**Hand-over note: teaching walker for a technical college group**

The colleges want a six-legged walking robot for robotics lessons. Students should see how the legs work, so the moving parts must be in view. It works from its own batteries and from buttons on the robot, with no cable and no computer. It should notice a wall ahead, to the left or right of its nose, before touching it.

**Volume and price:** 20 a year, at €2,800 each or less.

**Where it lives and works**
- It is stored standing on locker shelves, 620 mm deep with 320 mm headroom.
- The practice course has lanes 400 mm wide, 75 mm blocks to straddle and 50 mm sills to step over. The floor is hard, dry and indoors.
- It should cover 3 m in a minute.

**Handling**
- At most 4.5 kg with batteries. One person carries it in one hand, and it must hang level.
- The technician must be able to change a damaged lower leg with hand tools, without opening the body.

**Power**
- 6 V system, 25 W average while walking, 45 minutes to a charge.
- The colleges already own four-way chargers for 6 V nickel-cadmium packs, giving 0.5 A a way. Their lead ends in a nine-way D-sub plug (IEC 60807-3, shell E), two contacts to each pack. The robot must take that plug, with the batteries left in.

**Who makes it:** our own small machining workshop. There is no money for moulds, press dies or casting patterns, and one fitter assembles everything.

The designer's answer:

## What one foot has to carry

The robot walks on alternating tripods, so three feet always bear it. The middle leg then stands alone on its side and takes half the weight. At the 4.5 kg limit that is 4.5 × 9.81 / 2 = 22 N. The two corner feet opposite take about 11 N each in mid-stride. At the end of a stride the body has moved 40 mm, and one of them takes up to 16 N.

The lanes, sills and blocks set the leg: 400 mm overall width, 50 mm of foot lift and 75 mm under the belly. Two things drive the price, the number of actuators and the tooling.

## Choosing the leg and its drive

| Choice | Taken | Weighed against it | Why that loses |
|---|---|---|---|
| Foot path | Four-bar leg | Rigid leg on one level pivot | Lifting the foot 50 mm throws it 52 mm outward, so the robot grows to about 460 mm wide |
| Driven axes | Two a leg, 12 servos | Three a leg, 18 servos | Six more servos add 6 × 106 g = 0.64 kg and half again to the servo bill |
| Lift drive | Servo on the body, with a push rod | Servo on the lift pivot | The pivot asks 1.9 N m, and the strongest servo chosen is rated 0.9 |
| Hip | Pin held in two decks | Pin held in the upper deck alone | A stalled lift drive tips it with about 5 N m, or some 400 MPa in a 5 mm pin |

Body-mounted servos also leave the legs as plain bars, whose working a student can follow.

## A foot that rises without reaching out

The upper link measures 93 mm between its pivots and the lower one 95.25 mm. Their pivots are 40.6 mm apart on the post and 49.5 mm apart on the shin. As the upper link goes from 20° to 80°, the foot's reach from the hip only varies between 124 and 129 mm. From the 30° standing slope it can rise 62 mm.

The hip rows are 170 mm apart. If one leg swings fully back (35°) and the next fully forward (32°), the feet's centres are still 170 − 130 × (sin 35° + sin 32°) = 27 mm apart. Two such pitches, with room for the head and the rear servos, give decks 501 mm long.

## Lifting through the hip axis

Two lift servos lie on their sides at each row. Each pushes a 41 mm rod up to the inner end of its upper link. That joint stays within 4.5 mm of the hip axis, so swinging the leg hardly changes the foot's height.

The joint must bend by about 110°, more than stock ball joints allow. I therefore make a fork and an eye on a 2 mm pin, with stems that swivel in bronze bushes. The same knuckle serves the swing rods, with its stems locked.

| Axis, at 4.5 kg | Asked | Given at 5.4 V |
|---|---|---|
| Middle lift | 22 N × 86 mm of foot rise per radian = 1.9 N m; /2.45 = 0.78 N m at the servo | 2 N m stall × 0.9 × 0.5 = 0.9 rated, 1.8 peak |
| Corner lift | End of a stride: 16 N × 86 mm / 2.45 = 0.56 N m at the servo | 1.3 × 0.9 × 0.5 = 0.58 rated |
| Hip swing | Foot dragged in a turn, friction 0.3: 22 × 0.3 × 0.13 = 0.86 N m | 0.58 × 1.25 = 0.73 rated, 1.46 peak, from −32° to 32° |

An ordinary servo would be overloaded at the middle legs. Those two get a stronger one in the same case, so the mountings stay alike.

## Six hip pins that square the body

Each post turns in two flanged bronze bushes on a 4.97 mm pin. The pin stands 1.9 mm deep in a 5.05 mm pilot in each deck, under a screw at each end. The six pins thus also dowel deck to deck. This needs pilots true to 0.07 mm, so each deck's six are cut from one zero.

The decks are 4.76 mm plate, 22.2 mm apart, pocketed on their hidden faces to save weight. All servo leads but one run between them.

## Making twenty a year with little tooling

| Pieces | Material | Process |
|---|---|---|
| Decks, swing brackets, upper links | 6061-T6 plate | Laser cut, then milled and drilled |
| Hip posts, shins, lower links, rods, servo blocks and posts | 6061-T6 | Milled from stock |
| Knuckles, hip pins | Stainless 303 | Turned; then milled, or ground |
| Bushes; sleeves and spacers | Phosphor bronze; brass C360 | Turned |
| Handle | Brass C260 rod | Bent, ends flattened |
| Head can and lid | Stainless 304 | Spun, then drilled and cut |
| Sonar hood | Acrylic | Laser cut |
| Charge bracket | 5052-H32 sheet | Laser cut, one bend |
| Switch plate | Stainless 304 sheet | Laser cut |
| Controller board | FR4 | Etched, then populated |

The price aim decides this list. Every mechanical piece here starts from stock bar, rod, plate or sheet, and the only form tools are for spinning. Most sections are inch sizes used as they come. Servos, cells, switches, ranging modules and fasteners are bought.

## Four packs, one plug

The charger has four ways, so there are four packs of five AA cells. Each feeds three servos and is never joined to the others. Capacity is 20 × 1.2 V × 1 Ah = 24 Wh; 45 minutes at 25 W takes 18.8 Wh. Each pack has its own resettable fuse and a pair of wires to the D-sub socket in the tail.

The fuse alone may not save a stalled servo. Three stalled on one pack draw 5.4 A, between the fuse's 3.5 A hold and 6.3 A trip, and one alone draws only 1.8 A. The controller therefore reads each servo's current across a 0.02 Ω resistor on its board. The hardest normal work, a swing servo in a turn, asks 0.86 / 1.25 / 1.3 × 1.8 = 0.95 A; a stall at 5.4 V takes 1.8 × 0.9 = 1.6 A. When any servo stays above 1.2 A for 2 s, the controller cuts the power to all twelve until the robot is switched off and on.

The servo leads climb into the head through a grommet, the longer ones after a loop round the nose. Rubber edging covers the deck openings where leads and cells pass. The head holds the controller, six buttons and two lamps. Two ultrasonic modules on top look 15° to either side.

## Assembly and repair

1. Fit edging and spacers to the upper deck.
2. Add the posts with their lower links, the hip pins and the swing servos.
3. Add the lift servos on their blocks, each with its horn, rod and knuckle already pinned on the bench.
4. Lay the leads and set the lower deck on the six pins. Only now tighten the screws of both decks, the hips' first.
5. Fit the upper links, shins, head, batteries and handle, then press a pin through each end of the handle into its post.

A shin comes off with two M4 socket screws and leaves the links in place.

## Check against the brief

| Target | Verdict |
|---|---|
| Shelf 620 deep, 320 high | Met: 551 mm over head and charge socket; 272 mm standing, 287 at the highest stance |
| Lane 400 mm | Met: 355 mm over the feet |
| Straddle 75 mm | Met: 85 mm under the battery straps |
| Step over 50 mm | Met: 62 mm |
| 3 m a minute | Met by calculation: 36° of swing moves the body 80 mm in 1.4 s, or 57 mm/s |
| 4.5 kg | To be weighed: estimate 3.3 kg; it could come to 3.8 |
| Carried level in one hand | To be tested: by calculation the grip stands over the balance point, 53 × sin 25° = 22 mm behind the handle's screws. That asks 0.97 N m at 4.5 kg. Two disc springs alone should hold 1.1, but a jolt in the carrier's step can use up that 13% and let the tail drop. A 3 mm pin through each end therefore fixes the handle to its post, 10 mm from the screw, and bears 0.97 / 2 / 0.010 = 49 N. The handle always stays up, 214 mm high and so below the head's top |
| 6 V | Met: 5 × 1.2 V in each pack |
| 25 W, 45 minutes | To be tested: needs 78% of nominal capacity, or 87% at the 5.4 V under load, if the packs share evenly. The most loaded pack ends the run, so each one's current must be measured |
| Existing charger | Met for the plug: nine-way socket, eight contacts used; the pin order is still to be matched to the colleges' lead |
| Buttons, no cable | Met: six buttons, four packs and the controller are on the robot |
| Notices walls | To be tested |
| Working parts in view | Missed in part: posts and links are in view, but the push rods and servo arms are partly hidden. To be worked out: a layout of servos and head that shows them, and its cost. Question to the colleges: may they stay so, or is that layout worth its cost? |
| Lower leg changed by hand | Met: two M4 socket screws, reached from outside with the decks shut |
| €2,800 | Not costed; served by 12 hobby servos, stock sections and no moulds. Part prices and workshop hours must be added up before release |
| Own workshop, one fitter | Met for tooling: no moulds, press dies or casting patterns. Still to be settled: who does the laser cutting, spinning and etching, and a trial build by one fitter |

Trade-offs, of which the servo torques stay open:
- The lift servos have little in hand at 4.5 kg. With friction, at the worst point of the range, I estimate 0.88 N m against 0.9 for the middle ones. The corner ones reach 0.56 against 0.58 before friction, so they may briefly exceed their rating. That rating is itself assumed, at half the stall torque. Their heating at 4.5 kg must be measured before release, and a stronger kind fitted wherever they run too hot.
- The servos have no brakes, so the robot sinks down when switched off. On the shelf it then stands with its links against their stops and its belly some 20 mm up.
- With two axes a leg, a foot scrubs sideways by about 6 mm as its leg swings 18° from square, and by more beyond that. A turn on a grippy floor uses the swing servos' short-term torque. Even at friction 0.3 the middle ones need 0.86 N m at 4.5 kg against 0.73 rated, so they must become the stronger kind, good for 0.9 × 1.25 = 1.1 N m.
- The servos are not sealed, so the robot stays on dry floors.

Two misses stay open: the middle swing servos are too weak for long turns at 4.5 kg, and the model still has the layout that partly hides the push rods and servo arms.

design.py (build123d, millimetres) builds the pieces and their assembly, and ends with product, the parts list, where each made piece names the folder of its shop programs. Its other words: bodies: what moves as one, the first standing still; joins: how the copies of a body hold; joints: a tree, each at 0 in the pose drawn; loops: pins that close a linkage; cables: drawn only; order: each copy with the way it comes from, and how far; show: about six seconds of the product at work; yearly: how many are made in a year; spec: the ratings, loads, sizes and flows of such a product; drives: what moves each axis; balances: it walks, flies, swims or balances; tolerances: datums, sizes and fits that matter, by piece. Part 1 of 3:

FILE: design.py
"""Ziggy 2, a six-legged walker: twelve servos on a two-deck body swing and lift six four-bar legs."""
from math import acos, atan2, cos, degrees, radians, sin, sqrt, tan

from build123d import *


# The nose points to -y and the robot's left is +x. Heights count from the top of the lower deck.

# Stock
IN_3_16, IN_1_4, IN_5_16, IN_3_8, IN_1_2, IN_5_8, IN_3_4 = 4.76, 6.35, 7.938, 9.525, 12.7, 15.875, 19.05
M3_CLEAR, M3_SINK = 3.4, 6.72  # for ISO 10642 M3
M4_CLEAR, M4_SINK, M2_SINK = 4.2, 8, 4  # for DIN 7991 M4 and M2
SET_D, SET_L, DOG_D, DOG_L = 2.5, 3, 1.5, 0.75  # ISO 4028 set screws with a dog point
LEAD_IN = 0.3

# Decks
DECK_W, DECK_T, DECK_GAP = 101.6, IN_3_16, 22.2
DECK_TOP = DECK_GAP + DECK_T
NOSE_Y, TAIL_Y = -227, 274
HIP_X, HIP_PITCH = 44, 170
STATIONS = (-HIP_PITCH, 0, HIP_PITCH)
BAYS = (-HIP_PITCH / 2, HIP_PITCH / 2)
WINDOW_FRONT, WINDOW_REAR = -215, 257
LOWER_WINDOW_W, LOWER_WINDOW_R, RUNG_W = 75, 6, 12
UPPER_WINDOW_W, UPPER_WINDOW_R, HIP_RUNG_W = 55, 3, 16
NOTCH_W, NOTCH_FROM, NOTCH_TO, NOSE_NOTCH_L = 77, 39, 55, 11  # ways for the leads
BAY_RIB_W, BAY_W, BAY_L, BAY_R = 12, NOTCH_W, 48, 2  # openings round the battery holders
EDGING_T, EDGING_LIP = 0.7, 1.2  # lines those openings and ways, so that no cell or lead rubs on bare metal
POCKET_RIM, POCKET_FLOOR, POCKET_R, HIP_BOSS, SCREW_BOSS = 1.5, 0.8, 4.2, 7, 4.5
SPACER_FLATS = IN_3_16
SPACER_THREAD = 7.5
TAIL_SPACER_X, TAIL_SPACER_Y = 35, 266
SPACERS = [(0, -221), (0, TAIL_SPACER_Y), *[(s * x, y) for s in (1, -1) for x, y in ((43, -206), (44.5, -57), (44.5, 113), (TAIL_SPACER_X, TAIL_SPACER_Y))]]

# Hip pivot: the post turns in two flanged bushes on a pin, which stands in a pilot bore of each deck under a countersunk screw. The six pins dowel deck to deck.
HIP_PIN_D, HIP_PIN_EDGE, HIP_PIN_THREAD = 4.97, 0.15, 9
HIP_PILOT_D, HIP_PILOT_H, HIP_SCREW_HOLE = 5.05, 1.9, 3.2
HIP_PIN_L = DECK_GAP + 2 * HIP_PILOT_H
HIP_POSITION, SPACER_POSITION = 0.07, 0.15  # a pin floats by 0.08 in each pilot until its screws are tight, which is more than the pilots may stray
BUSH_SEAT, BUSH_D, BUSH_L, BUSH_BORE, BUSH_FLANGE_D, BUSH_FLANGE_T = 6, 6.03, 2.5, 5.03, 9, 0.8  # both bushes are pressed into one reamed bore, and greased

# Hip post: x runs outward from the hip pin, y up
POST_X, POST_W, POST_T, POST_TOP = 23.5, 11.5, IN_3_4, 86.5
POST_OUT = POST_X + POST_W / 2
FOOT_TAIL, FOOT_LOW, FOOT_HIGH, FOOT_FILLET = -4.5, 0.9, 21.3, 4.2
FOOT_POCKET_FROM, FOOT_POCKET_W, FOOT_POCKETS = 4.5, IN_1_2, ((27.5, 7.5), (22, 18.8))  # end and depth, from below; shallow under the knuckle's socket
UPPER_Z, LOWER_Z, POST_TOP_HOLE_Z = 71, 30.4, 80.5
POST_HOLE_D = 5.8
POST_HOLES = [(POST_X, POST_TOP_HOLE_Z), *[(POST_X, LOWER_Z + k * (UPPER_Z - LOWER_Z) / 4) for k in (1, 2, 3)],
              *[(x, z) for x in (6.5, 14, POST_X) for z in (6, 16.4)]]
POST_SLOTS = ((21.4, 58.1), (59, 84))
FOOT_HOLE_X, FOOT_HOLE_D, SWING_Z = 17.8, 3, 11.2
SWING_STUD_X = 25

# Links and their pivots
LINK_W, LINK_HOLE_D, HOLE_PITCH = IN_3_8, 5, IN_3_8
LINK_T, SLOT_W, WIDTH_BAND = 6.1, 7.5, 0.02  # links are faced on both sides; with links, sleeves and slots in this band, and washers within 0.05, the end play is 0.21 to 0.49
PIVOT_BORE, SLEEVE_D, SLEEVE_BORE, SLEEVE_L, SLEEVE_EDGE = 6, 5.97, 4.1, 7.45, 0.15
WASHER_D, WASHER_BORE, WASHER_T = 9, 5.9, 0.5  # the washers grip the sleeve's ends, and keep it in its link
LOWER_L = 10 * HOLE_PITCH
LEVER_L, KNEE_X, ARM_L, ARM_BEND = 21.5, 13, 84.5, 50
LEVER_RISE = 14  # the lever turns up at the pivot, which keeps its leverage at full lift
KNEE_R = 10  # the bend's outer corner is rounded, and clears the lower link at full lift
ARM_END = (KNEE_X + ARM_L * cos(radians(ARM_BEND)), ARM_L * sin(radians(ARM_BEND)))
ARM_HOLES = [(ARM_END[0] - k * HOLE_PITCH * cos(radians(ARM_BEND)), ARM_END[1] - k * HOLE_PITCH * sin(radians(ARM_BEND))) for k in range(1, 8)]
LOWER_HOLES = [(k * HOLE_PITCH, 0) for k in range(1, 10)]
STUD_UP, STUD_TILT, LEVER_RELIEF = 1, 10, 3  # the lever's end: the knuckle's socket, and room for the rod
GREASE_AT, GREASE_SCREW_D, GREASE_SCREW_L = 9.2, 2, 3  # a flush screw in the lever's top shuts the hole through which the socket is greased

# Shin: x runs from its upper pivot to the foot, y outward
SHIN_W, SHIN_T, SHANK_T, SHIN_TIP_W = IN_3_8, IN_5_8, IN_5_16, IN_1_4
SHIN_TOP, SHIN_PIVOT, SHOULDER_X, TAPER_X, SHIN_END = -12, 49.5, 67.5, 166, 208.5
COVE_R = (SHIN_T - SHANK_T) / 2
SHIN_SLOTS = ((-10, 21.5), (40, 63))
SHANK_HOLE_X = 75.5
TIP_Y = (SHIN_TIP_W - SHIN_W) / 2
SHIN_HOLES = {LINK_HOLE_D: [*[(k * SHIN_PIVOT / 5, 0) for k in (1, 2, 3, 4, 6)], *[(SHANK_HOLE_X + k * HOLE_PITCH, 0) for k in range(11)]],
              4: [(SHANK_HOLE_X + 11 * HOLE_PITCH, -0.5)], 3: [(SHANK_HOLE_X + 12 * HOLE_PITCH, -1)]}
TIP_H, TIP_CROWN = 2.2, 1.2
TIP_THREAD, TIP_DRILL = 9.5, 12

# Servo, quarter scale: z runs from its base along the shaft
SERVO_L, SERVO_W, SERVO_H, SERVO_FLANGE_Z, SERVO_FLANGE_T, SERVO_FLANGE_L = 59, 29, 49.5, 40, 3, 78
SERVO_MID = (SERVO_L - SERVO_W) / 2
EAR_X, EAR_Y = 34.5, 8.25
SERVO_EARS = [(SERVO_MID + i * EAR_X, j * EAR_Y) for i in (1, -1) for j in (1, -1)]
CASE_SCREWS = [(SERVO_MID + i * 26.5, j * 11.5) for i in (1, -1) for j in (1, -1)]
CASE_SCREW_Z, SERVO_SEAMS, LEAD_Z, LEAD_OUT = 1.7, (6, 33), 8, 3
SPLINE_D, SPLINE_TEETH, SPLINE_TOP, BOSS_TOP = 5.8, 24, 55.5, 50.7  # the servo's 24-tooth output spline; the unit as bought decides
HORN_Z, HORN_T, HUB_D = DECK_TOP + SERVO_FLANGE_Z - SWING_Z, 2.5, 9.5
LIFT_HORN, SWING_HORN = 12.5, 20  # radius of the rod's pin
LIFT_HORN_HOLE, SWING_HORN_HOLE = 5.05, 2.55  # drilled out for the pivot ball and for the pin
LIFT_Z, SWING_X, SWING_Y = 47.75, 67, 51

# Push rods: x runs from the horn's pin to the knuckle's
ROD_W, ROD_T, ROD_TAIL, ROD_SLOT_W = IN_5_16, IN_3_8, 3.5, 3.97
SWING_ROD_L, SWING_ROD_SLOT = 39.5, 17
LIFT_ROD_L, LIFT_ROD_SLOT = 41, 20.3
LIFT_ROD_EDGE = 0.9  # its chamfered end clears the lever as the leg swings
ROD_PIN_D, ROD_PIN_L, ROD_PIN_SLIP, ROD_PIN_SEAT = 2.5, 10, 2.52, 2.48  # an ISO 2338 pin slips through the near cheek and is pressed into the far one
ROD_SCALLOP, ROD_SCALLOP_D, ROD_STEP, ROD_STEP_END = (11.6, 5.7), 12.7, 0.8, 20  # room for the lift horn's hub and for the servo's boss
BALL_D, BALL_BORE, BALL_L = 5, 2.55, 3.8  # a pivot ball on the lift rod's pin lets the rod lean by 3 degrees as the leg swings

# Knuckles: a fork and an eye on one pin, each with a grooved stem. They bend by over 110 degrees, which no stock ball joint does.
# At the swing, set screws are tightened on the grooves' floors. At the lift both stems swivel in greased bronze bushes, kept in by spring pins across their grooves.
KNUCKLE_D, KNUCKLE_BACK, KNUCKLE_THROAT, FORK_SLOT, EYE_TONGUE = 6, 6, 4.7, 2.381, 2.3
KNUCKLE_PIN_D, KNUCKLE_PIN_SLIP, KNUCKLE_PIN_SEAT = 2, 2.03, 1.98  # an ISO 2338 pin, pressed into the fork's far cheek
STEM_D, STEM_L, STEM_SEAT, STEM_DRILL = 3.47, 12, 3.5, 3.3
GROOVE_D, GROOVE_W, GROOVE_AT = 2.2, 2, POST_T / 2
SOCKET_REAM, SOCKET_DEPTH = STEM_L + 0.5, STEM_L + 1
STEM_BUSH_D, STEM_BUSH_L, STEM_BUSH_BORE, STEM_FLANGE_T, STEM_BUSH_EDGE = 4.52, 7.8, 3.52, 0.5, 0.2  # the bore closes by 0.01 as it is pressed in
SWIVEL_SEAT, SWIVEL_DRILL, SWIVEL_REAM, SWIVEL_DEPTH = 4.5, 4.3, STEM_BUSH_L + 0.5, STEM_L  # behind the bush the stem touches no aluminium, and the room holds grease
SWIVEL_BACK, KEEPER_AT = KNUCKLE_BACK + STEM_FLANGE_T, GROOVE_AT - STEM_FLANGE_T
KEEPER_D, KEEPER_OFF, LEVER_KEEPER_L, ROD_KEEPER_L = 1.5, 2.05, 6, 8  # the pin clears the groove's floor by 0.2 and its flanks by 0.3, and stands 0.43 deep in it
KEEPER_POSITION, GROOVE_BAND = 0.1, 0.05  # of socket and pin hole, and of the socket's face and the groove's flanks
SWING_ROD_END, LIFT_ROD_END = SWING_ROD_L - KNUCKLE_BACK, LIFT_ROD_L - SWIVEL_BACK

# Servo blocks, posts and brackets
BLOCK_W, BLOCK_L = IN_3_8, IN_5_8
BLOCK_Y = HORN_Z - SERVO_FLANGE_Z + BLOCK_L / 2
BLOCK_H, HANDLE_POST_H, HEAD_POST_H = 35.3, 56.5, 63
BLOCK_EARS = [LIFT_Z - DECK_TOP + j * EAR_Y for j in (1, -1)]
BLOCK_FEET, BLOCK_THREAD, BLOCK_DRILL = (-4.5, 4.5), 6.5, 8
BLOCK_POCKET, BLOCK_POCKET_H, BLOCK_POCKET_R = (12.5, 9), 8, 3.3  # in the face that the servo covers
HEAD_POST_HOLES, HEAD_STUD_Y = (45.5, 53.5), -189
HEAD_STUD_OFF = HEAD_STUD_Y + HIP_PITCH + BLOCK_Y
BRACKET_T, BRACKET_L, BRACKET_IN, BRACKET_OUT, BRACKET_SPINE, BRACKET_GAP, BRACKET_R = IN_1_2, 76, 40, 79, 52, 60, 1.5
SPINE_T, ARM_POCKET_W, ARM_POCKET_H, ARM_POCKETS = 5.3, 5.56, 11, ((41.5, 54.7), (62.8, 71.2))  # from below
SPINE_POCKET_L, SPINE_POCKET_W, SPINE_POCKET_H = 35, 7.938, 4  # from below, between the screws
BRACKET_ARM_Y = (BRACKET_L + BRACKET_GAP) / 4
BRACKET_Y, BRACKET_SCREW_X, BRACKET_SCREWS, BRACKET_HOLES, BRACKET_HOLE_D = SWING_Y + SERVO_MID, 45.5, (-22, 22), (-BRACKET_ARM_Y, -11, 0, 11, BRACKET_ARM_Y), 3.5

# Handle
HANDLE_D, HANDLE_X, HANDLE_Z, HANDLE_REACH, HANDLE_R, HANDLE_HOLE = IN_3_16, 41.9, 70.5, 53, 10, 5.3
HANDLE_SET = 115  # fixed at this angle from the nose, its grip stands over the balance point, and it clears the middle legs' knuckles
EYE_L, EYE_PAST, GRIP_D, GRIP_FROM = 18.5, 5, 7.4, 24
EYE_T, EYE_W, EYE_BLEND = 0.4 * HANDLE_D, 1.96 * HANDLE_D, 1.2 * HANDLE_D
LOCK_D, LOCK_L, LOCK_SEAT, LOCK_SLIP, LOCK_ALONG, LOCK_PROUD = 3, 12, 2.98, 3.1, 10, 4  # an ISO 2338 pin goes through each flat of the handle into the post, this far from the screw
LOCK_AT = Vector(0, -LOCK_ALONG, 0).rotate(Axis.X, -HANDLE_SET)
DISC_D, DISC_BORE, DISC_T, HANDLE_WASHER_T = 12, 5.2, 0.6, 1  # a disc spring on each post
DISC_H = HANDLE_X - EYE_T / 2 - HANDLE_WASHER_T - EAR_X - BLOCK_W / 2  # pressed from 0.95 to this it gives 500 N, and keeps the handle from rattling; the two drag 1.1 N m, too little to hold it through a jolt without the pins
TIE_W, TIE_T, TIE_HEAD, TIE_Z = 2.5, 1, (4.5, 4.5, 3), 62.5  # a cable tie round each handle post

# Batteries
HOLDER_W, HOLDER_L, HOLDER_H, HOLDER_X = 29, 46, 58, 21.5
CELL_D, CELL_L, CELL_BAY, CELL_Z, CELL_X, CELL_PITCH = 14.4, 50.5, 14.6, 4.5, 7.5, 15  # IEC 60086 size AA; five cells and a fuse in each holder
CELL_BAYS = [(i * CELL_X, j * CELL_PITCH) for i in (1, -1) for j in (1, 0, -1)]
CELLS, FUSE_AT = CELL_BAYS[:5], CELL_BAYS[5]
EYELETS, EYELET_H = [(i * CELL_X, y) for i in (1, -1) for y in (-1, -CELL_PITCH)], 0.9
STRAP_W, STRAP_T, STRAP_Y = 19, 1.4, 12.5
MICRO_PITCH, MICRO_W, MICRO_T = 3, 12.9, 7.4  # Micro-Fit 3.0, two rows of four
PACK_PLUG_AT, PACK_SOCKET_L, PACK_PLUG_L, PACK_PLUG_IN = (31, -220.3), 17, 14, 6.5  # the packs' plug lies in the nose, and is pulled only for repairs
SADDLE_W, SADDLE_H, SADDLE_L, SADDLE_WALL = 13, 24.5, 5, 1  # holds the leads to a rung

# Charge socket: a nine-way D-sub (IEC 60807-3, shell E) on a bracket between the tail's spacers, facing rearward
CHARGE_AT, CHARGE_Z = (TAIL_SPACER_X / 2, 270), 12
DSUB_FLANGE, DSUB_SCREW_X, DSUB_PITCH, DSUB_SLANT = (30.8, 12.5, 0.8), 12.5, (2.77, 2.84), 80
DSUB_SHELL, DSUB_BACK, DSUB_CUT, DSUB_R = (17.3, 7.9, 6.1), (20.3, 10.7, 4.3), (20.5, 11.4), 2.5  # widths over the sharp corners
DSUB_NUT_D, DSUB_NUT_H, DSUB_CUP_END, DSUB_HOLE = 4.4, 3, 7.5, 3.2
DSUB_CONTACTS = [((k - 4) * DSUB_PITCH[0] / 2, (-1) ** k * DSUB_PITCH[1] / 2) for k in range(9)]
CHARGE_T, CHARGE_W, CHARGE_H, CHARGE_SHOULDER, CHARGE_FOOT_W, CHARGE_FOOT_L, CHARGE_R = 1.52, 32, 20.5, 5, 26, 12, 1.5  # the bend's radius is the sheet's thickness
CHARGE_FEET = [(-7, -7.5), (7, -7.5)]

# Head: a stainless box, upside down. Profiles are (radius, depth, corner radius) of the inside.
PILLAR_H, PILLAR_STUDS = 50, (6, 8)
HEAD_Y, HEAD_LOW, HEAD_T = -216.5, DECK_TOP + HEAD_POST_H, 0.46
HEAD_TOP = HEAD_LOW + PILLAR_H + 2 * HEAD_T
CAN_PROFILE = [(0, 0, 0), (51.2, 0, 2.5), (51.6, 3.6, 1.9), (54, 5, 1.5), (54, 26.8, 2), (58.4, 29.8, 1.5), (55.3, 32.4, 2), (55.3, 39, 0)]
LID_PROFILE = [(0, 0, 0), (51.2, 0, 2), (51.8, 3.2, 1.9), (56, 4.8, 1.6), (56, 17.4, 0)]
HEAD_STUDS = [(s * EAR_X, HEAD_STUD_Y - HEAD_Y) for s in (1, -1)]
CONTROL_R, CONTROL_STEP, BUTTON_HOLE, LAMP_HOLE = 43.3, 20, 5.1, 6.1
CONTROLS = [(CONTROL_R * sin(radians((k - 3.5) * CONTROL_STEP)), -CONTROL_R * cos(radians((k - 3.5) * CONTROL_STEP))) for k in range(8)]
LAMPS, RED_BUTTONS, BLACK_BUTTONS = CONTROLS[::7], CONTROLS[1::5], CONTROLS[2:6]
NECK_AT, NECK_HOLE, NECK_BORE = (0, 17.5), 20, 17
CROWN_AT, CROWN_HOLE, CROWN_BORE = (0, 39.5), 8, 6
ROCKER_AT, ROCKER_CUT, ROCKER_BEZEL = (-37, -4.5), (19.2, 13), 3.5  # for a 19 x 13 snap-in rocker
RELIEF_D, RELIEF_IN = 3.2, 1.1  # drilled corners clear the rocker's square body, under its bezel
ROCKER_RELIEFS = [(ROCKER_AT[0] + i * (ROCKER_CUT[0] / 2 - RELIEF_IN), ROCKER_AT[1] + j * (ROCKER_CUT[1] / 2 - RELIEF_IN)) for i in (1, -1) for j in (1, -1)]
SWITCH_PLATE, SWITCH_PLATE_R, SWITCH_PLATE_T = (22.2, 18), 3, 0.76  # makes up the rocker's least panel thickness

# Controller board
BOARD_LEFT, BOARD_RIGHT, BOARD_L, BOARD_T, BOARD_R, BOARD_HOLE, BOARD_WAY, STANDOFF_H = -26, 31, 86, 1.6, 4, 3.2, 17, 12
BOARD_SCREWS = [(i * 22, j * 39) for i in (1, -1) for j in (1, -1)]
BOARD_Z = HEAD_LOW + HEAD_T + STANDOFF_H
PIN_PITCH, PLUG_H, POWER_PLUG_H = 2.54, 16, 17.6  # KK 254 and Micro-Fit, plugged in
SERVO_PLUGS = [(s * x, y) for s in (1, -1) for y in (8, 17.5, 27) for x in (15, 22)]
SONAR_PLUGS, PANEL_PLUG, POWER_PLUG, SWITCH_PLUG = [(7, 37.5), (-7, 37.5)], (0, -38.5), (0, -1), (-21, -12.5)

# Sonar hood
ACRYLIC_T, RISER_H, HOOD_H = 3, 10, 21
HOOD_W, HOOD_NOSE, HOOD_CORNER, HOOD_BACK = 100, -10, 1.5, 21.3
RISER_W, RISER_FRONT, RISER_BACK = 72, -0.5, 21
RISER_WALL, RISER_BOSS = 3, 8
HOOD_SCREWS = [(s * x, y) for s in (1, -1) for x, y in ((10.2, 13.3), (32, 17))]
HOOD_Z = HEAD_TOP + RISER_H + ACRYLIC_T
SONAR_X, SONAR_Y, SONAR_TURN, EYE_D, EYE_PITCH, EYE_DEPTH = 26, -3.5, 15, 16, 23, 12
FACE_W, FACE_H, FACE_HOLE, DIVIDER_L = 44, 20.8, 16.4, 8
MESH_D, MESH_PITCH = 12.6, 1.4  # the transducers' wire mesh

# Ranges and pose: swing from square to the body, rearward; lift as the slope of the upper link
SWING_RANGE, LIFT_RANGE, LIFT = (-32, 35), (20, 80), 30  # just past 80 the links meet each other and the ends of their slots
POSE = [("left front", -27), ("left middle", -12), ("left rear", 34), ("right front", -23), ("right middle", 1), ("right rear", 32)]

ON_FLOOR = (Align.CENTER, Align.CENTER, Align.MIN)
HANGING = (Align.CENTER, Align.CENTER, Align.MAX)
X, Y, Z = Vector(1, 0, 0), Vector(0, 1, 0), Vector(0, 0, 1)


def facing(origin, z_dir, x_dir=None):
    return Location(Plane(origin, x_dir=x_dir, z_dir=z_dir))


def point(place, *at):
    return (place * Pos(*at)).position


def axis(place, way=Z):
    return point(place, *way) - place.position


def half_section(*points):
    """The half section (radius, z) of a round piece."""
    with BuildSketch(Plane.XZ) as section:
        Polygon(*points, align=None)
    return section.sketch


def bore_section(*steps, lead_in=0):
    """The half section of a drilled hole that goes down from z = 0: (diameter, depth) steps, and the drill's point."""
    points, top = [(0, 0)], 0
    for d, depth in steps:
        points += [(d / 2 + lead_in, 0), (d / 2, -lead_in)] if lead_in and not top else [(d / 2, -top)]
        points.append((d / 2, -depth))
        top = depth
    return half_section(*points, (0, -top - steps[-1][0] / 2 / tan(radians(59))))


def bore(*steps, lead_in=0):
    with BuildPart(mode=Mode.PRIVATE) as hole:
        revolve(bore_section(*steps, lead_in=lead_in), Axis.Z)
    return hole.part


def stem_socket():
    return bore((STEM_SEAT, SOCKET_REAM), (STEM_DRILL, SOCKET_DEPTH), lead_in=LEAD_IN)


def swivel_socket():
    return bore((SWIVEL_SEAT, SWIVEL_REAM), (SWIVEL_DRILL, SWIVEL_DEPTH), lead_in=STEM_BUSH_EDGE)


# ---------------------------------------------------------------- body

HIPS = [(s * HIP_X, y) for s in (1, -1) for y in STATIONS]
BLOCKS = [(s * EAR_X, y + k * BLOCK_Y) for y in STATIONS for k in (-1, 1) for s in (1, -1)]
BLOCK_SCREWS = [(x, y + foot) for x, y in BLOCKS for foot in BLOCK_FEET]
BRACKET_FIXINGS = [(s * BRACKET_SCREW_X, y + BRACKET_Y + k) for s in (1, -1) for y in STATIONS for k in BRACKET_SCREWS]
CHARGE_FIXINGS = [(CHARGE_AT[0] + x, CHARGE_AT[1] + y) for x, y in CHARGE_FEET]


def deck_outline(upper):
    with BuildSketch() as outline:
        with Locations((0, (NOSE_Y + TAIL_Y) / 2)):
            Rectangle(DECK_W, TAIL_Y - NOSE_Y)
        if upper:
            with BuildSketch(mode=Mode.SUBTRACT) as windows:
                for y in STATIONS:
                    for way in (-1, 1):
                        near, far = y + way * HIP_RUNG_W / 2, max(y + way * NOTCH_TO, WINDOW_FRONT)
                        notch = NOSE_NOTCH_L if far == WINDOW_FRONT else NOTCH_TO - NOTCH_FROM
                        end = WINDOW_REAR if far > HIP_PITCH else far
                        with Locations((0, (near + end) / 2)):
                            Rectangle(UPPER_WINDOW_W, abs(end - near))
                        with Locations((0, far - way * notch / 2)):
                            Rectangle(NOTCH_W, notch)
                fillet(windows.vertices(), UPPER_WINDOW_R)
            with Locations([(s * (BAY_W + BAY_RIB_W) / 4, y) for s in (1, -1) for y in BAYS]):
                RectangleRounded((BAY_W - BAY_RIB_W) / 2, BAY_L, BAY_R, mode=Mode.SUBTRACT)
        else:
            rungs = [WINDOW_FRONT - RUNG_W / 2, *sorted(STATIONS + BAYS), WINDOW_REAR + RUNG_W / 2]
            for a, b in zip(rungs, rungs[1:]):
                with Locations((0, (a + b) / 2)):
                    RectangleRounded(LOWER_WINDOW_W, b - a - RUNG_W, LOWER_WINDOW_R, mode=Mode.SUBTRACT)
    return outline.sketch


def deck_pockets(upper):
    """Middle, width and length of each pocket; the metal stays whole round every hip and screw."""
    rail_in, rims = (NOTCH_W if upper else LOWER_WINDOW_W) / 2, 2 * POCKET_RIM
    screws = {y for x, y in SPACERS + BRACKET_FIXINGS * upper if x > rail_in and (upper or y > STATIONS[0])}
    bosses = sorted([*[(y, HIP_BOSS) for y in STATIONS], *[(y, SCREW_BOSS) for y in screws], (TAIL_Y, POCKET_RIM)])
    pairs = [((rail_in + DECK_W / 2) / 2, (a + after + b - before) / 2, DECK_W / 2 - rail_in - rims, b - before - a - after) for (a, after), (b, before) in zip(bosses, bosses[1:])]
    tail = ((WINDOW_REAR + TAIL_Y) / 2, TAIL_SPACER_X - 2 * SCREW_BOSS, TAIL_Y - WINDOW_REAR - rims)
    if upper:
        pairs.append((TAIL_SPACER_X / 2, *tail))
        strip_x, strip_w, strip_from = (UPPER_WINDOW_W / 2 + POCKET_RIM + rail_in) / 2, rail_in - UPPER_WINDOW_W / 2 - POCKET_RIM, HIP_PITCH + NOTCH_TO + POCKET_RIM
        pairs += [(strip_x, y, strip_w, 2 * (BLOCK_Y + BLOCK_FEET[0] - SCREW_BOSS)) for y in STATIONS] + [(strip_x, (strip_from + WINDOW_REAR) / 2, strip_w, WINDOW_REAR - strip_from)]
        middle = [(0, y, 2 * (HIP_X - HIP_BOSS), HIP_RUNG_W - rims) for y in STATIONS] + [(0, y, BAY_RIB_W - rims, HIP_PITCH - 2 * NOTCH_TO - rims) for y in BAYS]
    else:
        middle = [(0, y, LOWER_WINDOW_W, RUNG_W - rims) for y in sorted(STATIONS + BAYS)] + [(-TAIL_SPACER_X / 2, *tail)]
    return [(s * x, y, w, length) for s in (1, -1) for x, y, w, length in pairs[::s]] + middle


def make_upper_deck():
    with BuildPart() as deck:
        extrude(deck_outline(upper=True), DECK_T)
        with BuildSketch():
            for x, y, width, length in deck_pockets(upper=True):
                with Locations((x, y)):
                    RectangleRounded(width, length, POCKET_R)
        extrude(amount=DECK_T - POCKET_FLOOR, mode=Mode.SUBTRACT)
        with Locations([(x, y, DECK_T) for x, y in SPACERS]):
            CounterSinkHole(M3_CLEAR / 2, M3_SINK / 2, counter_sink_angle=90)
        with Locations([facing((x, y, 0), -Z) for x, y in BLOCK_SCREWS]):
            CounterSinkHole(M3_CLEAR / 2, M3_SINK / 2, counter_sink_angle=90)
        with Locations([(x, y, DECK_T) for x, y in HIPS]):
            CounterSinkHole(HIP_SCREW_HOLE / 2, M3_SINK / 2, counter_sink_angle=90)
        with Locations([facing((x, y, 0), -Z) for x, y in HIPS]):
            CounterSinkHole(HIP_PILOT_D / 2, HIP_PILOT_D / 2 + LEAD_IN, HIP_PILOT_H, 90)
        with Locations(BRACKET_FIXINGS):
            Hole(3 / 2)
    return deck.part


def make_lower_deck():
    with BuildPart() as deck:
        extrude(deck_outline(upper=False), DECK_T)
        with BuildSketch(Plane.XY.offset(POCKET_FLOOR)):
            for x, y, width, length in deck_pockets(upper=False):
                with Locations((x, y)):
                    RectangleRounded(width, length, POCKET_R)
        extrude(amount=DECK_T, mode=Mode.SUBTRACT)
        with Locations([facing((x, y, 0), -Z) for x, y in SPACERS]):
            CounterSinkHole(M3_CLEAR / 2, M3_SINK / 2, counter_sink_angle=90)
        with Locations([facing((x, y, 0), -Z) for x, y in HIPS]):
            CounterSinkHole(HIP_SCREW_HOLE / 2, M3_SINK / 2, counter_sink_angle=90)
        with Locations([(x, y, DECK_T) for x, y in HIPS]):
            CounterSinkHole(HIP_PILOT_D / 2, HIP_PILOT_D / 2 + LEAD_IN, HIP_PILOT_H, 90)
        with Locations(CHARGE_FIXINGS):
            Hole(3 / 2)
    return deck.part


def make_deck_spacer():
    with BuildPart() as spacer:
        with BuildSketch():
            RegularPolygon(SPACER_FLATS / 2, 6, major_radius=False)
        extrude(amount=DECK_GAP)
        Hole(2.5 / 2)
        with Locations((0, 0, 0), (0, 0, DECK_GAP)):
            Hole(3 / 2, SPACER_THREAD)
    return spacer.part


def make_hip_pin():
    with BuildPart() as pin:
        Cylinder(HIP_PIN_D / 2, HIP_PIN_L, align=ON_FLOOR)
        chamfer(pin.edges().filter_by(GeomType.CIRCLE), HIP_PIN_EDGE)
        Hole(2.5 / 2)
        with Locations((0, 0, 0), (0, 0, HIP_PIN_L)):
            Hole(3 / 2, HIP_PIN_THREAD)
    return pin.part


def make_hip_bush():
    with BuildPart() as bush:
        revolve(half_section((BUSH_BORE / 2 + LEAD_IN, -BUSH_FLANGE_T), (BUSH_FLANGE_D / 2 - LEAD_IN, -BUSH_FLANGE_T), (BUSH_FLANGE_D / 2, LEAD_IN - BUSH_FLANGE_T), (BUSH_FLANGE_D / 2, 0),
                             (BUSH_D / 2, 0), (BUSH_D / 2, BUSH_L - LEAD_IN), (BUSH_D / 2 - LEAD_IN, BUSH_L), (BUSH_BORE / 2, BUSH_L), (BUSH_BORE / 2, LEAD_IN - BUSH_FLANGE_T)), Axis.Z)
    return bush.part


def block_pocket():
    with BuildSketch(Plane.YZ.offset(-BLOCK_W / 2)) as pocket:
        with Locations((0, LIFT_Z - DECK_TOP)):
            RectangleRounded(*BLOCK_POCKET, BLOCK_POCKET_R)
    return pocket.sketch


def make_servo_block(height=BLOCK_H):
    foot_hole = bore((3, BLOCK_THREAD), (2.5, BLOCK_DRILL))
    with BuildPart() as block:
        Box(BLOCK_W, BLOCK_L, height, align=ON_FLOOR)
        with Locations([facing((0, 0, z), Y) for z in BLOCK_EARS]):
            Hole(4 / 2)
        with Locations([facing((0, y, 0), -Z) for y in BLOCK_FEET]):
            add(foot_hole, mode=Mode.SUBTRACT)
        if height == BLOCK_H:  # the posts serve both sides, and have none
            extrude(block_pocket(), BLOCK_POCKET_H, mode=Mode.SUBTRACT)
    return block.part


def make_handle_post():
    block = make_servo_block(HANDLE_POST_H)
    with BuildPart() as post:
        add(block)
        with Locations(facing((0, 0, HANDLE_Z - DECK_TOP), X)):
            Hole(HANDLE_HOLE / 2)
        with Locations([facing(LOCK_AT + (s * BLOCK_W / 2, 0, HANDLE_Z - DECK_TOP), X * s) for s in (1, -1)]):
            CounterSinkHole(LOCK_SEAT / 2, LOCK_SEAT / 2 + LEAD_IN, BLOCK_W / 2, 90)
    return post.part


def make_head_post():
    block = make_servo_block(HEAD_POST_H)
    with BuildPart() as post:
        add(block)
        with Locations([facing((0, 0, z), Y) for z in HEAD_POST_HOLES]):
            Hole(LINK_HOLE_D / 2)
        with Locations((0, HEAD_STUD_OFF, HEAD_POST_H)):
            Hole(3 / 2, HEAD_POST_H - HEAD_POST_HOLES[1])
    return post.part


def bracket_outline():
    with BuildSketch() as outline:
        with Locations(((BRACKET_IN + BRACKET_OUT) / 2, 0)):
            RectangleRounded(BRACKET_OUT - BRACKET_IN, BRACKET_L, BRACKET_R)
        with Locations((BRACKET_OUT, 0)):
            RectangleRounded(2 * (BRACKET_OUT - BRACKET_SPINE), BRACKET_GAP, BRACKET_R, mode=Mode.SUBTRACT)
    return outline.sketch


BRACKET_EARS = [(SWING_X + j * EAR_Y, i * EAR_X) for i in (1, -1) for j in (1, -1)]


def make_swing_bracket():
    with BuildPart() as bracket:
        extrude(bracket_outline(), BRACKET_T)
        with Locations((BRACKET_IN, 0, SPINE_T)):
            Box(2 * (BRACKET_OUT - BRACKET_IN), BRACKET_GAP, BRACKET_T, align=ON_FLOOR, mode=Mode.SUBTRACT)
        with BuildSketch():
            for start, end in ARM_POCKETS:
                with Locations([((start + end) / 2, s * BRACKET_ARM_Y) for s in (1, -1)]):
                    SlotOverall(end - start, ARM_POCKET_W)
        extrude(amount=ARM_POCKET_H, mode=Mode.SUBTRACT)
        with BuildSketch():
            with Locations((BRACKET_SCREW_X, 0)):
                SlotOverall(SPINE_POCKET_L, SPINE_POCKET_W, rotation=90)
        extrude(amount=SPINE_POCKET_H, mode=Mode.SUBTRACT)
        with Locations(BRACKET_EARS):
            Hole(4 / 2)
        with Locations([(BRACKET_SCREW_X, y) for y in BRACKET_HOLES]):
            Hole(BRACKET_HOLE_D / 2)
        with Locations([(BRACKET_SCREW_X, y, SPINE_T) for y in BRACKET_SCREWS]):
            CounterSinkHole(M3_CLEAR / 2, M3_SINK / 2, counter_sink_angle=90)
    return bracket.part


def d_shape(width, height):
    with BuildSketch() as shape:
        Trapezoid(width, height, DSUB_SLANT, rotation=180)
        fillet(shape.vertices(), DSUB_R)
    return shape.sketch


def charge_wall(foot):
    """The bracket's upright as it is cut, from the height foot."""
    with BuildSketch() as wall:
        with Locations((0, (CHARGE_SHOULDER + CHARGE_H) / 2)):
            RectangleRounded(CHARGE_W, CHARGE_H - CHARGE_SHOULDER, CHARGE_R)
        with Locations((0, (foot + CHARGE_SHOULDER) / 2)):
            Rectangle(CHARGE_FOOT_W, CHARGE_SHOULDER - foot)
        with Locations((0, CHARGE_Z)):
            add(d_shape(*DSUB_CUT), mode=Mode.SUBTRACT)
        with Locations((DSUB_SCREW_X, CHARGE_Z), (-DSUB_SCREW_X, CHARGE_Z)):
            Circle(DSUB_HOLE / 2, mode=Mode.SUBTRACT)
    return wall.sketch


def charge_foot():
    """The bracket's foot as it is cut, as far as the bend."""
    with BuildSketch() as foot:
        with Locations((0, -(CHARGE_FOOT_L + CHARGE_T) / 2)):
            Rectangle(CHARGE_FOOT_W, CHARGE_FOOT_L - CHARGE_T)
        fillet(foot.vertices().group_by(Axis.Y)[0], CHARGE_R)
        with Locations(CHARGE_FEET):
            Circle(M3_CLEAR / 2, mode=Mode.SUBTRACT)
    return foot.sketch


def make_charge_bracket():
    wall, foot = Plane.XZ * charge_wall(2 * CHARGE_T), charge_foot()
    with BuildPart() as bracket:
        extrude(foot, CHARGE_T, dir=Z)
        revolve(bracket.faces().sort_by(Axis.Y)[-1], Axis((0, -CHARGE_T, 2 * CHARGE_T), X), 90)
        extrude(wall, CHARGE_T, dir=Y)
    return bracket.part


def handle_path(start):
    with BuildLine() as path:
        FilletPolyline((HANDLE_X, -start), (HANDLE_X, -HANDLE_REACH), (-HANDLE_X, -HANDLE_REACH), (-HANDLE_X, -start), radius=HANDLE_R)
    return path.wire()


def make_handle():
    eye_end = EYE_PAST - EYE_L
    path = handle_path(EYE_BLEND - eye_end)
    with BuildPart() as handle:
        with BuildSketch(Plane(path @ 0, z_dir=path % 0)):
            Circle(HANDLE_D / 2)
        sweep(path=path)
        for x in (HANDLE_X, -HANDLE_X):
            with BuildSketch(Plane((x, eye_end, 0), x_dir=Z, z_dir=Y)) as flat:
                SlotOverall(EYE_W, EYE_T)
            with BuildSketch(Plane((x, eye_end - EYE_BLEND, 0), x_dir=Z, z_dir=Y)):
                Circle(HANDLE_D / 2)
            loft()
            extrude(flat.sketch, EYE_L, dir=Y)
        with Locations(facing((0, 0, 0), X)):
            Hole(HANDLE_HOLE / 2)
        with Locations(facing((0, -LOCK_ALONG, 0), X)):
            Hole(LOCK_SLIP / 2)
    return handle.part


def make_handle_grip():
    path = handle_path(GRIP_FROM)
    with BuildPart() as grip:
        with BuildSketch(Plane(path @ 0, z_dir=path % 0)):
            Circle(GRIP_D / 2)
            Circle(HANDLE_D / 2, mode=Mode.SUBTRACT)
        sweep(path=path)
    return grip.part


# ---------------------------------------------------------------- leg (screw heads lie on +z)

def post_outline():
    inner = POST_X - POST_W / 2
    with BuildSketch() as outline:
        Polygon((FOOT_TAIL, FOOT_LOW), (POST_OUT, FOOT_LOW), (POST_OUT, POST_TOP), (inner, POST_TOP), (inner, FOOT_HIGH), (FOOT_TAIL, FOOT_HIGH), align=None)
        fillet(outline.vertices().sort_by_distance((inner, FOOT_HIGH))[0], FOOT_FILLET)
    return outline.sketch


POST_PIVOTS, SHIN_PIVOTS = [(POST_X, UPPER_Z), (POST_X, LOWER_Z)], [(0, 0), (SHIN_PIVOT, 0)]


def hip_post(side):
    """side: the face, +z or -z, that takes the swing knuckle."""
    socket = stem_socket()
    with BuildPart() as post:
        extrude(post_outline(), POST_T / 2, both=True)
        with BuildSketch(Plane.YZ.offset(POST_X)):
            for low, high in POST_SLOTS:
                with Locations(((low + high) / 2, 0)):
                    SlotOverall(high - low, SLOT_W)
        extrude(amount=POST_W / 2 + FOOT_FILLET, both=True, mode=Mode.SUBTRACT)
        chamfer(post.faces().sort_by(Axis.X)[-1].inner_wires().edges(), LEAD_IN)
        with Locations(POST_HOLES):
            Hole(POST_HOLE_D / 2)
        with Locations([(x, y, POST_T / 2) for x, y in POST_PIVOTS]):
            Hole(4 / 2)
            CounterSinkHole(M4_CLEAR / 2, M4_SINK / 2, POST_T / 2, 90)
        with Locations((FOOT_HOLE_X, SWING_Z)):
            Hole(FOOT_HOLE_D / 2)
        with Locations(facing((SWING_STUD_X, SWING_Z, side * POST_T / 2), Z * side)):
            add(socket, mode=Mode.SUBTRACT)
        with Locations(facing((POST_OUT, SWING_Z, 0), X)):
            Hole(SET_D / 2, POST_OUT - SWING_STUD_X)
        for end, depth in FOOT_POCKETS:
            with BuildSketch(Plane.XZ.offset(-FOOT_LOW)):
                with Locations(((FOOT_POCKET_FROM + end) / 2, 0)):
                    SlotOverall(end - FOOT_POCKET_FROM, FOOT_POCKET_W)
            extrude(amount=-depth, mode=Mode.SUBTRACT)
        with Locations(facing((0, FOOT_LOW, 0), -Y), facing((0, FOOT_HIGH, 0), Y)):
            CounterSinkHole(BUSH_SEAT / 2, BUSH_SEAT / 2 + LEAD_IN, FOOT_HIGH / 2, 90)
    return post.part


def make_left_hip_post():
    return hip_post(-1)


def make_right_hip_post():
    return hip_post(1)


LEVER = Rot(0, 0, -LEVER_RISE)
LEVER_SOCKET = LEVER * Pos(-LEVER_L, STUD_UP) * Rot(0, 0, -STUD_TILT)  # its mouth; x points into the lever
LEVER_KEEPER, ROD_KEEPER = LEVER_SOCKET * Pos(KEEPER_AT, -KEEPER_OFF), Pos(LIFT_ROD_END - KEEPER_AT, KEEPER_OFF)
GREASE_HOLE = LEVER * facing((GREASE_AT - LEVER_L, LINK_W / 2, 0), Y)


def upper_link_outline():
    along, across = Vector(cos(radians(ARM_BEND)), sin(radians(ARM_BEND))), Vector(-sin(radians(ARM_BEND)), cos(radians(ARM_BEND)))
    half, mitre, kink = LINK_W / 2, LINK_W / 2 * tan(radians(ARM_BEND / 2)), LINK_W / 2 * tan(radians(LEVER_RISE / 2))
    end, lever_end = Vector(ARM_END) + along * half, [point(LEVER, -LEVER_L + (y - STUD_UP) * tan(radians(STUD_TILT)), y) for y in (-half, half)]
    with BuildSketch() as outline:
        Polygon(lever_end[0], (-kink, -half), (KNEE_X + mitre, -half), end - across * half, end + across * half, (KNEE_X - mitre, half), (kink, half), lever_end[1], align=None)
        fillet(outline.vertices().sort_by_distance((KNEE_X + mitre, -half))[0], KNEE_R)
        chamfer(outline.vertices().sort_by_distance(lever_end[0])[0], LEVER_RELIEF)
    return outline.sketch


def make_upper_link():
    socket = swivel_socket()
    with BuildPart() as link:
        extrude(upper_link_outline(), LINK_T / 2, both=True)
        with Locations(ARM_HOLES):
            Hole(LINK_HOLE_D / 2)
        with Locations((0, 0, LINK_T / 2), (*ARM_END, LINK_T / 2)):
            CounterSinkHole(PIVOT_BORE / 2, PIVOT_BORE / 2 + LEAD_IN, counter_sink_angle=90)
        with Locations(LEVER_SOCKET * facing((0, 0, 0), -X)):
            add(socket, mode=Mode.SUBTRACT)
        with Locations(LEVER_KEEPER):
            Hole(KEEPER_D / 2)
        with Locations(GREASE_HOLE):
            CounterSinkHole(GREASE_SCREW_D / 2, M2_SINK / 2, LINK_W / 2, 90)
    return link.part


def make_lower_link():
    with BuildPart() as link:
        with Locations((LOWER_L / 2, 0)):
            Box(LOWER_L + LINK_W, LINK_W, LINK_T)
        with Locations(LOWER_HOLES):
            Hole(LINK_HOLE_D / 2)
        with Locations((0, 0, LINK_T / 2), (LOWER_L, 0, LINK_T / 2)):
            CounterSinkHole(PIVOT_BORE / 2, PIVOT_BORE / 2 + LEAD_IN, counter_sink_angle=90)
    return link.part


def shin_outline():
    half = SHIN_W / 2
    with BuildSketch() as outline:
        Polygon((SHIN_TOP, -half), (SHIN_END, -half), (SHIN_END, SHIN_TIP_W - half), (TAPER_X, half), (SHIN_TOP, half), align=None)
    return outline.sketch

def make_shin():
    tip_hole = bore((4, TIP_THREAD), (3.3, TIP_DRILL))
    with BuildPart() as shin:
        extrude(shin_outline(), SHIN_T / 2, both=True)
        with BuildSketch(Plane.XZ):
            with Locations((SHIN_END, SHIN_T / 2), (SHIN_END, -SHIN_T / 2)):
                SlotOverall(2 * (SHIN_END - SHOULDER_X), 2 * COVE_R)
            for low, high in SHIN_SLOTS:
                with Locations(((low + high) / 2, 0)):
                    SlotOverall(high - low, SLOT_W)
        extrude(amount=SHIN_W, both=True, mode=Mode.SUBTRACT)
        chamfer(shin.faces().sort_by(Axis.Y)[0].inner_wires().edges(), LEAD_IN)
        for d, places in SHIN_HOLES.items():
            with Locations(places):
                Hole(d / 2)
        with Locations([(x, y, SHIN_T / 2) for x, y in SHIN_PIVOTS]):
            Hole(4 / 2)
            CounterSinkHole(M4_CLEAR / 2, M4_SINK / 2, SHIN_T / 2, 90)
        with Locations(facing((SHIN_END, TIP_Y, 0), X)):
            add(tip_hole, mode=Mode.SUBTRACT)
    return shin.part


def make_pivot_sleeve():
    with BuildPart() as sleeve:
        Cylinder(SLEEVE_D / 2, SLEEVE_L)
        chamfer(sleeve.edges().filter_by(GeomType.CIRCLE), SLEEVE_EDGE)
        Hole(SLEEVE_BORE / 2)
    return sleeve.part


def rod_blank(end, slot):
    """A bar with a slot and a cross-pin hole for the horn."""
    with BuildPart() as rod:
        with Locations(((end - ROD_TAIL) / 2, 0)):
            Box(end + ROD_TAIL, ROD_W, ROD_T)
        with BuildSketch(Plane.XZ):
            SlotOverall(2 * slot, ROD_SLOT_W)
            with Locations((0, ROD_T / 2)):
                Rectangle(2 * ROD_STEP_END, 2 * ROD_STEP)
        extrude(amount=ROD_W, both=True, mode=Mode.SUBTRACT)
        Hole(ROD_PIN_SEAT / 2)
        with Locations((0, 0, ROD_T / 2 - ROD_STEP)):
            CounterSinkHole(ROD_PIN_SLIP / 2, ROD_PIN_SLIP / 2 + LEAD_IN, ROD_T / 2, 90)
    return rod.part


def make_push_rod():
    blank, socket = rod_blank(SWING_ROD_END, SWING_ROD_SLOT), stem_socket()
    with BuildPart() as rod:
        add(blank)
        with Locations(facing((SWING_ROD_END, 0, 0), X)):
            add(socket, mode=Mode.SUBTRACT)
        with Locations((SWING_ROD_END - GROOVE_AT, 0, ROD_T / 2)):
            Hole(SET_D / 2, ROD_T / 2)
    return rod.part


def make_lift_rod():
    blank, socket = rod_blank(LIFT_ROD_END, LIFT_ROD_SLOT), swivel_socket()
    with BuildPart() as rod:
        add(blank)
        chamfer(rod.faces().sort_by(Axis.X)[-1].edges(), LIFT_ROD_EDGE)
        with Locations(ROD_SCALLOP):
            Hole(ROD_SCALLOP_D / 2)
        with Locations(facing((LIFT_ROD_END, 0, 0), X)):
            add(socket, mode=Mode.SUBTRACT)
        with Locations(ROD_KEEPER):
            Hole(KEEPER_D / 2)
    return rod.part


def make_stem_bush():
    inside, outside, edge = STEM_BUSH_BORE / 2, STEM_BUSH_D / 2, STEM_BUSH_EDGE
    with BuildPart() as bush:
        revolve(half_section((inside + edge, -STEM_FLANGE_T), (KNUCKLE_D / 2, -STEM_FLANGE_T), (KNUCKLE_D / 2, 0), (outside, 0), (outside, STEM_BUSH_L - edge),
                             (outside - edge, STEM_BUSH_L), (inside, STEM_BUSH_L), (inside, edge - STEM_FLANGE_T)), Axis.Z)
    return bush.part


def knuckle_blank():
    """Round about the pin's centre, with the stem along -z; the pin lies along x."""
    r, end, groove = KNUCKLE_D / 2, -KNUCKLE_BACK - STEM_L, [-KNUCKLE_BACK - GROOVE_AT + k * GROOVE_W / 2 for k in (1, -1)]
    with BuildPart() as blank:
        with BuildSketch(Plane.XZ):
            with BuildLine():
                RadiusArc((0, r), (r, 0), r)
                Polyline((r, 0), (r, -KNUCKLE_BACK), (STEM_D / 2, -KNUCKLE_BACK), (STEM_D / 2, groove[0]), (GROOVE_D / 2, groove[0]), (GROOVE_D / 2, groove[1]), (STEM_D / 2, groove[1]),
                         (STEM_D / 2, end + LEAD_IN), (STEM_D / 2 - LEAD_IN, end), (0, end), (0, r))
            make_face()
        revolve(axis=Axis.Z)
    return blank.part


def make_knuckle_fork():
    blank = knuckle_blank()
    with BuildPart() as fork:
        add(blank)
        Box(FORK_SLOT, 2 * KNUCKLE_D, 2 * KNUCKLE_THROAT, mode=Mode.SUBTRACT)
        with Locations(facing((KNUCKLE_D / 2, 0, 0), X)):
            CounterBoreHole(KNUCKLE_PIN_SEAT / 2, KNUCKLE_PIN_SLIP / 2, KNUCKLE_D / 2)
    return fork.part


def make_knuckle_eye():
    blank = knuckle_blank()
    with BuildPart() as eye:
        add(blank)
        with GridLocations(EYE_TONGUE + KNUCKLE_D, 0, 2, 1):
            Box(KNUCKLE_D, 2 * KNUCKLE_D, 2 * KNUCKLE_THROAT, mode=Mode.SUBTRACT)
        with Locations(facing((0, 0, 0), X)):
            Hole(KNUCKLE_PIN_SLIP / 2)
    return eye.part


# ---------------------------------------------------------------- head

def spun_line(profile):
    """The inside of a spun shell, with its corners rounded."""
    line = Wire.make_polygon([(r, z) for r, z, _ in profile], close=False)
    for r, z, radius in profile[1:-1]:
        line = line.fillet_2d(radius, [line.vertices().sort_by_distance((r, z))[0]])
    return line


def spun_section(profile):
    with BuildSketch(Plane.XZ) as section:
        with BuildLine():
            offset(spun_line(profile), HEAD_T, side=Side.RIGHT)
        make_face()
    return section.sketch


CAN_HOLES = [(d, (-x, y)) for d, places in ((BUTTON_HOLE, RED_BUTTONS + BLACK_BUTTONS), (LAMP_HOLE, LAMPS), (M3_CLEAR, HOOD_SCREWS + HEAD_STUDS),
                                            (CROWN_HOLE, [CROWN_AT])) for x, y in places]


def make_head_can():
    with BuildPart() as can:
        revolve(spun_section(CAN_PROFILE), Axis.Z)
        for d, place in CAN_HOLES:
            with Locations(place):
                Hole(d / 2, 2 * HEAD_T)
    return can.part


def make_head_lid():
    with BuildPart() as lid:
        revolve(spun_section(LID_PROFILE), Axis.Z)
        with BuildSketch():
            with Locations(BOARD_SCREWS + HEAD_STUDS):
                Circle(M3_CLEAR / 2)
            with Locations(NECK_AT):
                Circle(NECK_HOLE / 2)
            with Locations(ROCKER_AT):
                Rectangle(*ROCKER_CUT)
            with Locations(ROCKER_RELIEFS):
                Circle(RELIEF_D / 2)
        extrude(amount=-HEAD_T, mode=Mode.SUBTRACT)
    return lid.part


def make_switch_plate():
    with BuildPart() as plate:
        with BuildSketch():
            RectangleRounded(*SWITCH_PLATE, SWITCH_PLATE_R)
            Rectangle(*ROCKER_CUT, mode=Mode.SUBTRACT)
        extrude(amount=SWITCH_PLATE_T)
    return plate.part


def make_controller_board():
    with BuildPart() as board:
        with BuildSketch():
            with Locations(((BOARD_LEFT + BOARD_RIGHT) / 2, 0)):
                RectangleRounded(BOARD_RIGHT - BOARD_LEFT, BOARD_L, BOARD_R)
            with Locations(BOARD_SCREWS):
                Circle(BOARD_HOLE / 2, mode=Mode.SUBTRACT)
            with Locations(NECK_AT):
                Circle(BOARD_WAY / 2, mode=Mode.SUBTRACT)
        extrude(amount=BOARD_T)
    return board.part


def make_hood_plate():
    with BuildPart() as plate:
        with BuildSketch():
            with BuildLine():
                Polyline((HOOD_W / 2, HOOD_CORNER), (HOOD_W / 2, HOOD_BACK), (-HOOD_W / 2, HOOD_BACK), (-HOOD_W / 2, HOOD_CORNER))
                ThreePointArc((-HOOD_W / 2, HOOD_CORNER), (0, HOOD_NOSE), (HOOD_W / 2, HOOD_CORNER))
            make_face()
            with Locations(HOOD_SCREWS):
                Circle(M3_CLEAR / 2, mode=Mode.SUBTRACT)
        extrude(amount=ACRYLIC_T, dir=Z)
    return plate.part


def make_hood_face():
    with BuildPart() as face:
        Box(FACE_W, FACE_H, ACRYLIC_T, align=ON_FLOOR)
        with GridLocations(EYE_PITCH, 0, 2, 1):
            Hole(FACE_HOLE / 2)
    return face.part


def make_hood_divider():
    with BuildPart() as divider:
        Box(DIVIDER_L, FACE_H, ACRYLIC_T, align=ON_FLOOR)
    return divider.part


def riser_outline():
    with BuildSketch() as outline:
        with Locations((0, (RISER_FRONT + RISER_BACK) / 2)):
            Rectangle(RISER_W, RISER_BACK - RISER_FRONT)
            Rectangle(RISER_W - 2 * RISER_WALL, RISER_BACK - RISER_FRONT - 2 * RISER_WALL, mode=Mode.SUBTRACT)
        for x, y in HOOD_SCREWS:
            with Locations((x, RISER_BACK)):
                Rectangle(RISER_BOSS, RISER_BACK - y + RISER_BOSS / 2, align=(Align.CENTER, Align.MAX))
    return outline.sketch


def make_hood_riser():
    with BuildPart() as riser:
        extrude(riser_outline(), RISER_H, dir=Z)
        with Locations(HOOD_SCREWS):
            Hole(M3_CLEAR / 2)
    return riser.part


# ---------------------------------------------------------------- bought parts

# Every screw that goes into aluminium or brass is set with medium thread lock.

def make_screw(d, length, head):
    """ISO 7380 button, ISO 7045 pan, and ISO 10642 and DIN 7991 countersunk screws."""
    r, point = d / 2, 0.12 * d
    wide, high = {"button": (0.95 * d, 0.55 * d), "pan": {2: (2, 1.6), 3: (2.8, 2.4), 4: (4, 3.1), 5: (4.75, 3.7)}.get(d),
                  "sunk": ({2: M2_SINK, 3: M3_SINK, 4: M4_SINK}.get(d, 0) / 2, 0)}[head]
    with BuildPart() as screw:
        with BuildSketch(Plane.XZ):
            with BuildLine():
                shank = [(0, high), (0, -length), (r - point, -length), (r, point - length)]
                if high:
                    rim, crown = ((0.15 * high, 0.3 * wide) if head == "button" else (0.45 * high, 0.55 * wide))
                    Polyline(*shank, (r, 0), (wide, 0), (wide, rim))
                    RadiusArc((wide, rim), (crown, high), -wide)
                    Line((crown, high), (0, high))
                else:
                    Polyline(*shank, (r, r - wide), (wide, 0), close=True)
            make_face()
        revolve(axis=Axis.Z)
        with BuildSketch(Plane.XY.offset(high + 1)):
            if head == "pan":
                Rectangle(d, 0.22 * d)
                Rectangle(0.22 * d, d)
            else:
                RegularPolygon(0.32 * d, 6, major_radius=False)
        extrude(amount=-1 - 0.42 * d, mode=Mode.SUBTRACT)
    return screw.part


def make_set_screw():
    with BuildPart() as screw:
        revolve(half_section((0, 0), (SET_D / 2, 0), (SET_D / 2, DOG_L + 0.2 - SET_L), (SET_D / 2 - 0.2, DOG_L - SET_L), (DOG_D / 2, DOG_L - SET_L), (DOG_D / 2, -SET_L), (0, -SET_L)), Axis.Z)
        with BuildSketch():
            RegularPolygon(1.3 / 2, 6, major_radius=False)
        extrude(amount=-1.2, mode=Mode.SUBTRACT)
    return screw.part


def make_nut(d, flats, high, collar=0):
    with BuildPart() as nut:
        with BuildSketch():
            RegularPolygon(flats / 2, 6, major_radius=False)
        extrude(amount=high)
        if collar:
            Cylinder(0.45 * flats, high + collar, align=ON_FLOOR)
        Hole(d / 2)
    return nut.part


def make_knurled_nut():
    with BuildPart() as nut:
        Cylinder(3, 3.9, align=ON_FLOOR)
        with Locations((0, 0, 3.9)):
            Cylinder(6, 3, align=ON_FLOOR)
        Hole(3 / 2)
    return nut.part


def make_ring(outside, inside, high):
    with BuildPart() as ring:
        Cylinder(outside / 2, high, align=ON_FLOOR)
        Hole(inside / 2)
    return ring.part


def make_disc_spring():
    with BuildPart() as spring:
        revolve(half_section((DISC_BORE / 2, DISC_H), (DISC_BORE / 2, DISC_H - DISC_T), (DISC_D / 2, 0), (DISC_D / 2, DISC_T)), Axis.Z)
    return spring.part


def make_pin(d, length):
    with BuildPart() as pin:
        Cylinder(d / 2, length, align=ON_FLOOR)
        chamfer(pin.edges().filter_by(GeomType.CIRCLE), 0.1 * d)
    return pin.part


def make_head_pillar():
    with BuildPart() as pillar:
        with BuildSketch():
            RegularPolygon(5.5 / 2, 6, major_radius=False, rotation=30)
        extrude(amount=PILLAR_H)
        with Locations((0, 0, -PILLAR_STUDS[0])):
            Cylinder(3 / 2, PILLAR_H + sum(PILLAR_STUDS), align=ON_FLOOR)
        chamfer(pillar.edges().sort_by(Axis.Z)[::len(pillar.edges()) - 1], LEAD_IN)
    return pillar.part


def spline_outline():
    with BuildSketch() as outline:
        Polygon(*[Vector(SPLINE_D / 2 - 0.3 * (k % 2), 0).rotate(Axis.Z, k * 180 / SPLINE_TEETH) for k in range(2 * SPLINE_TEETH)], align=None)
    return outline.sketch
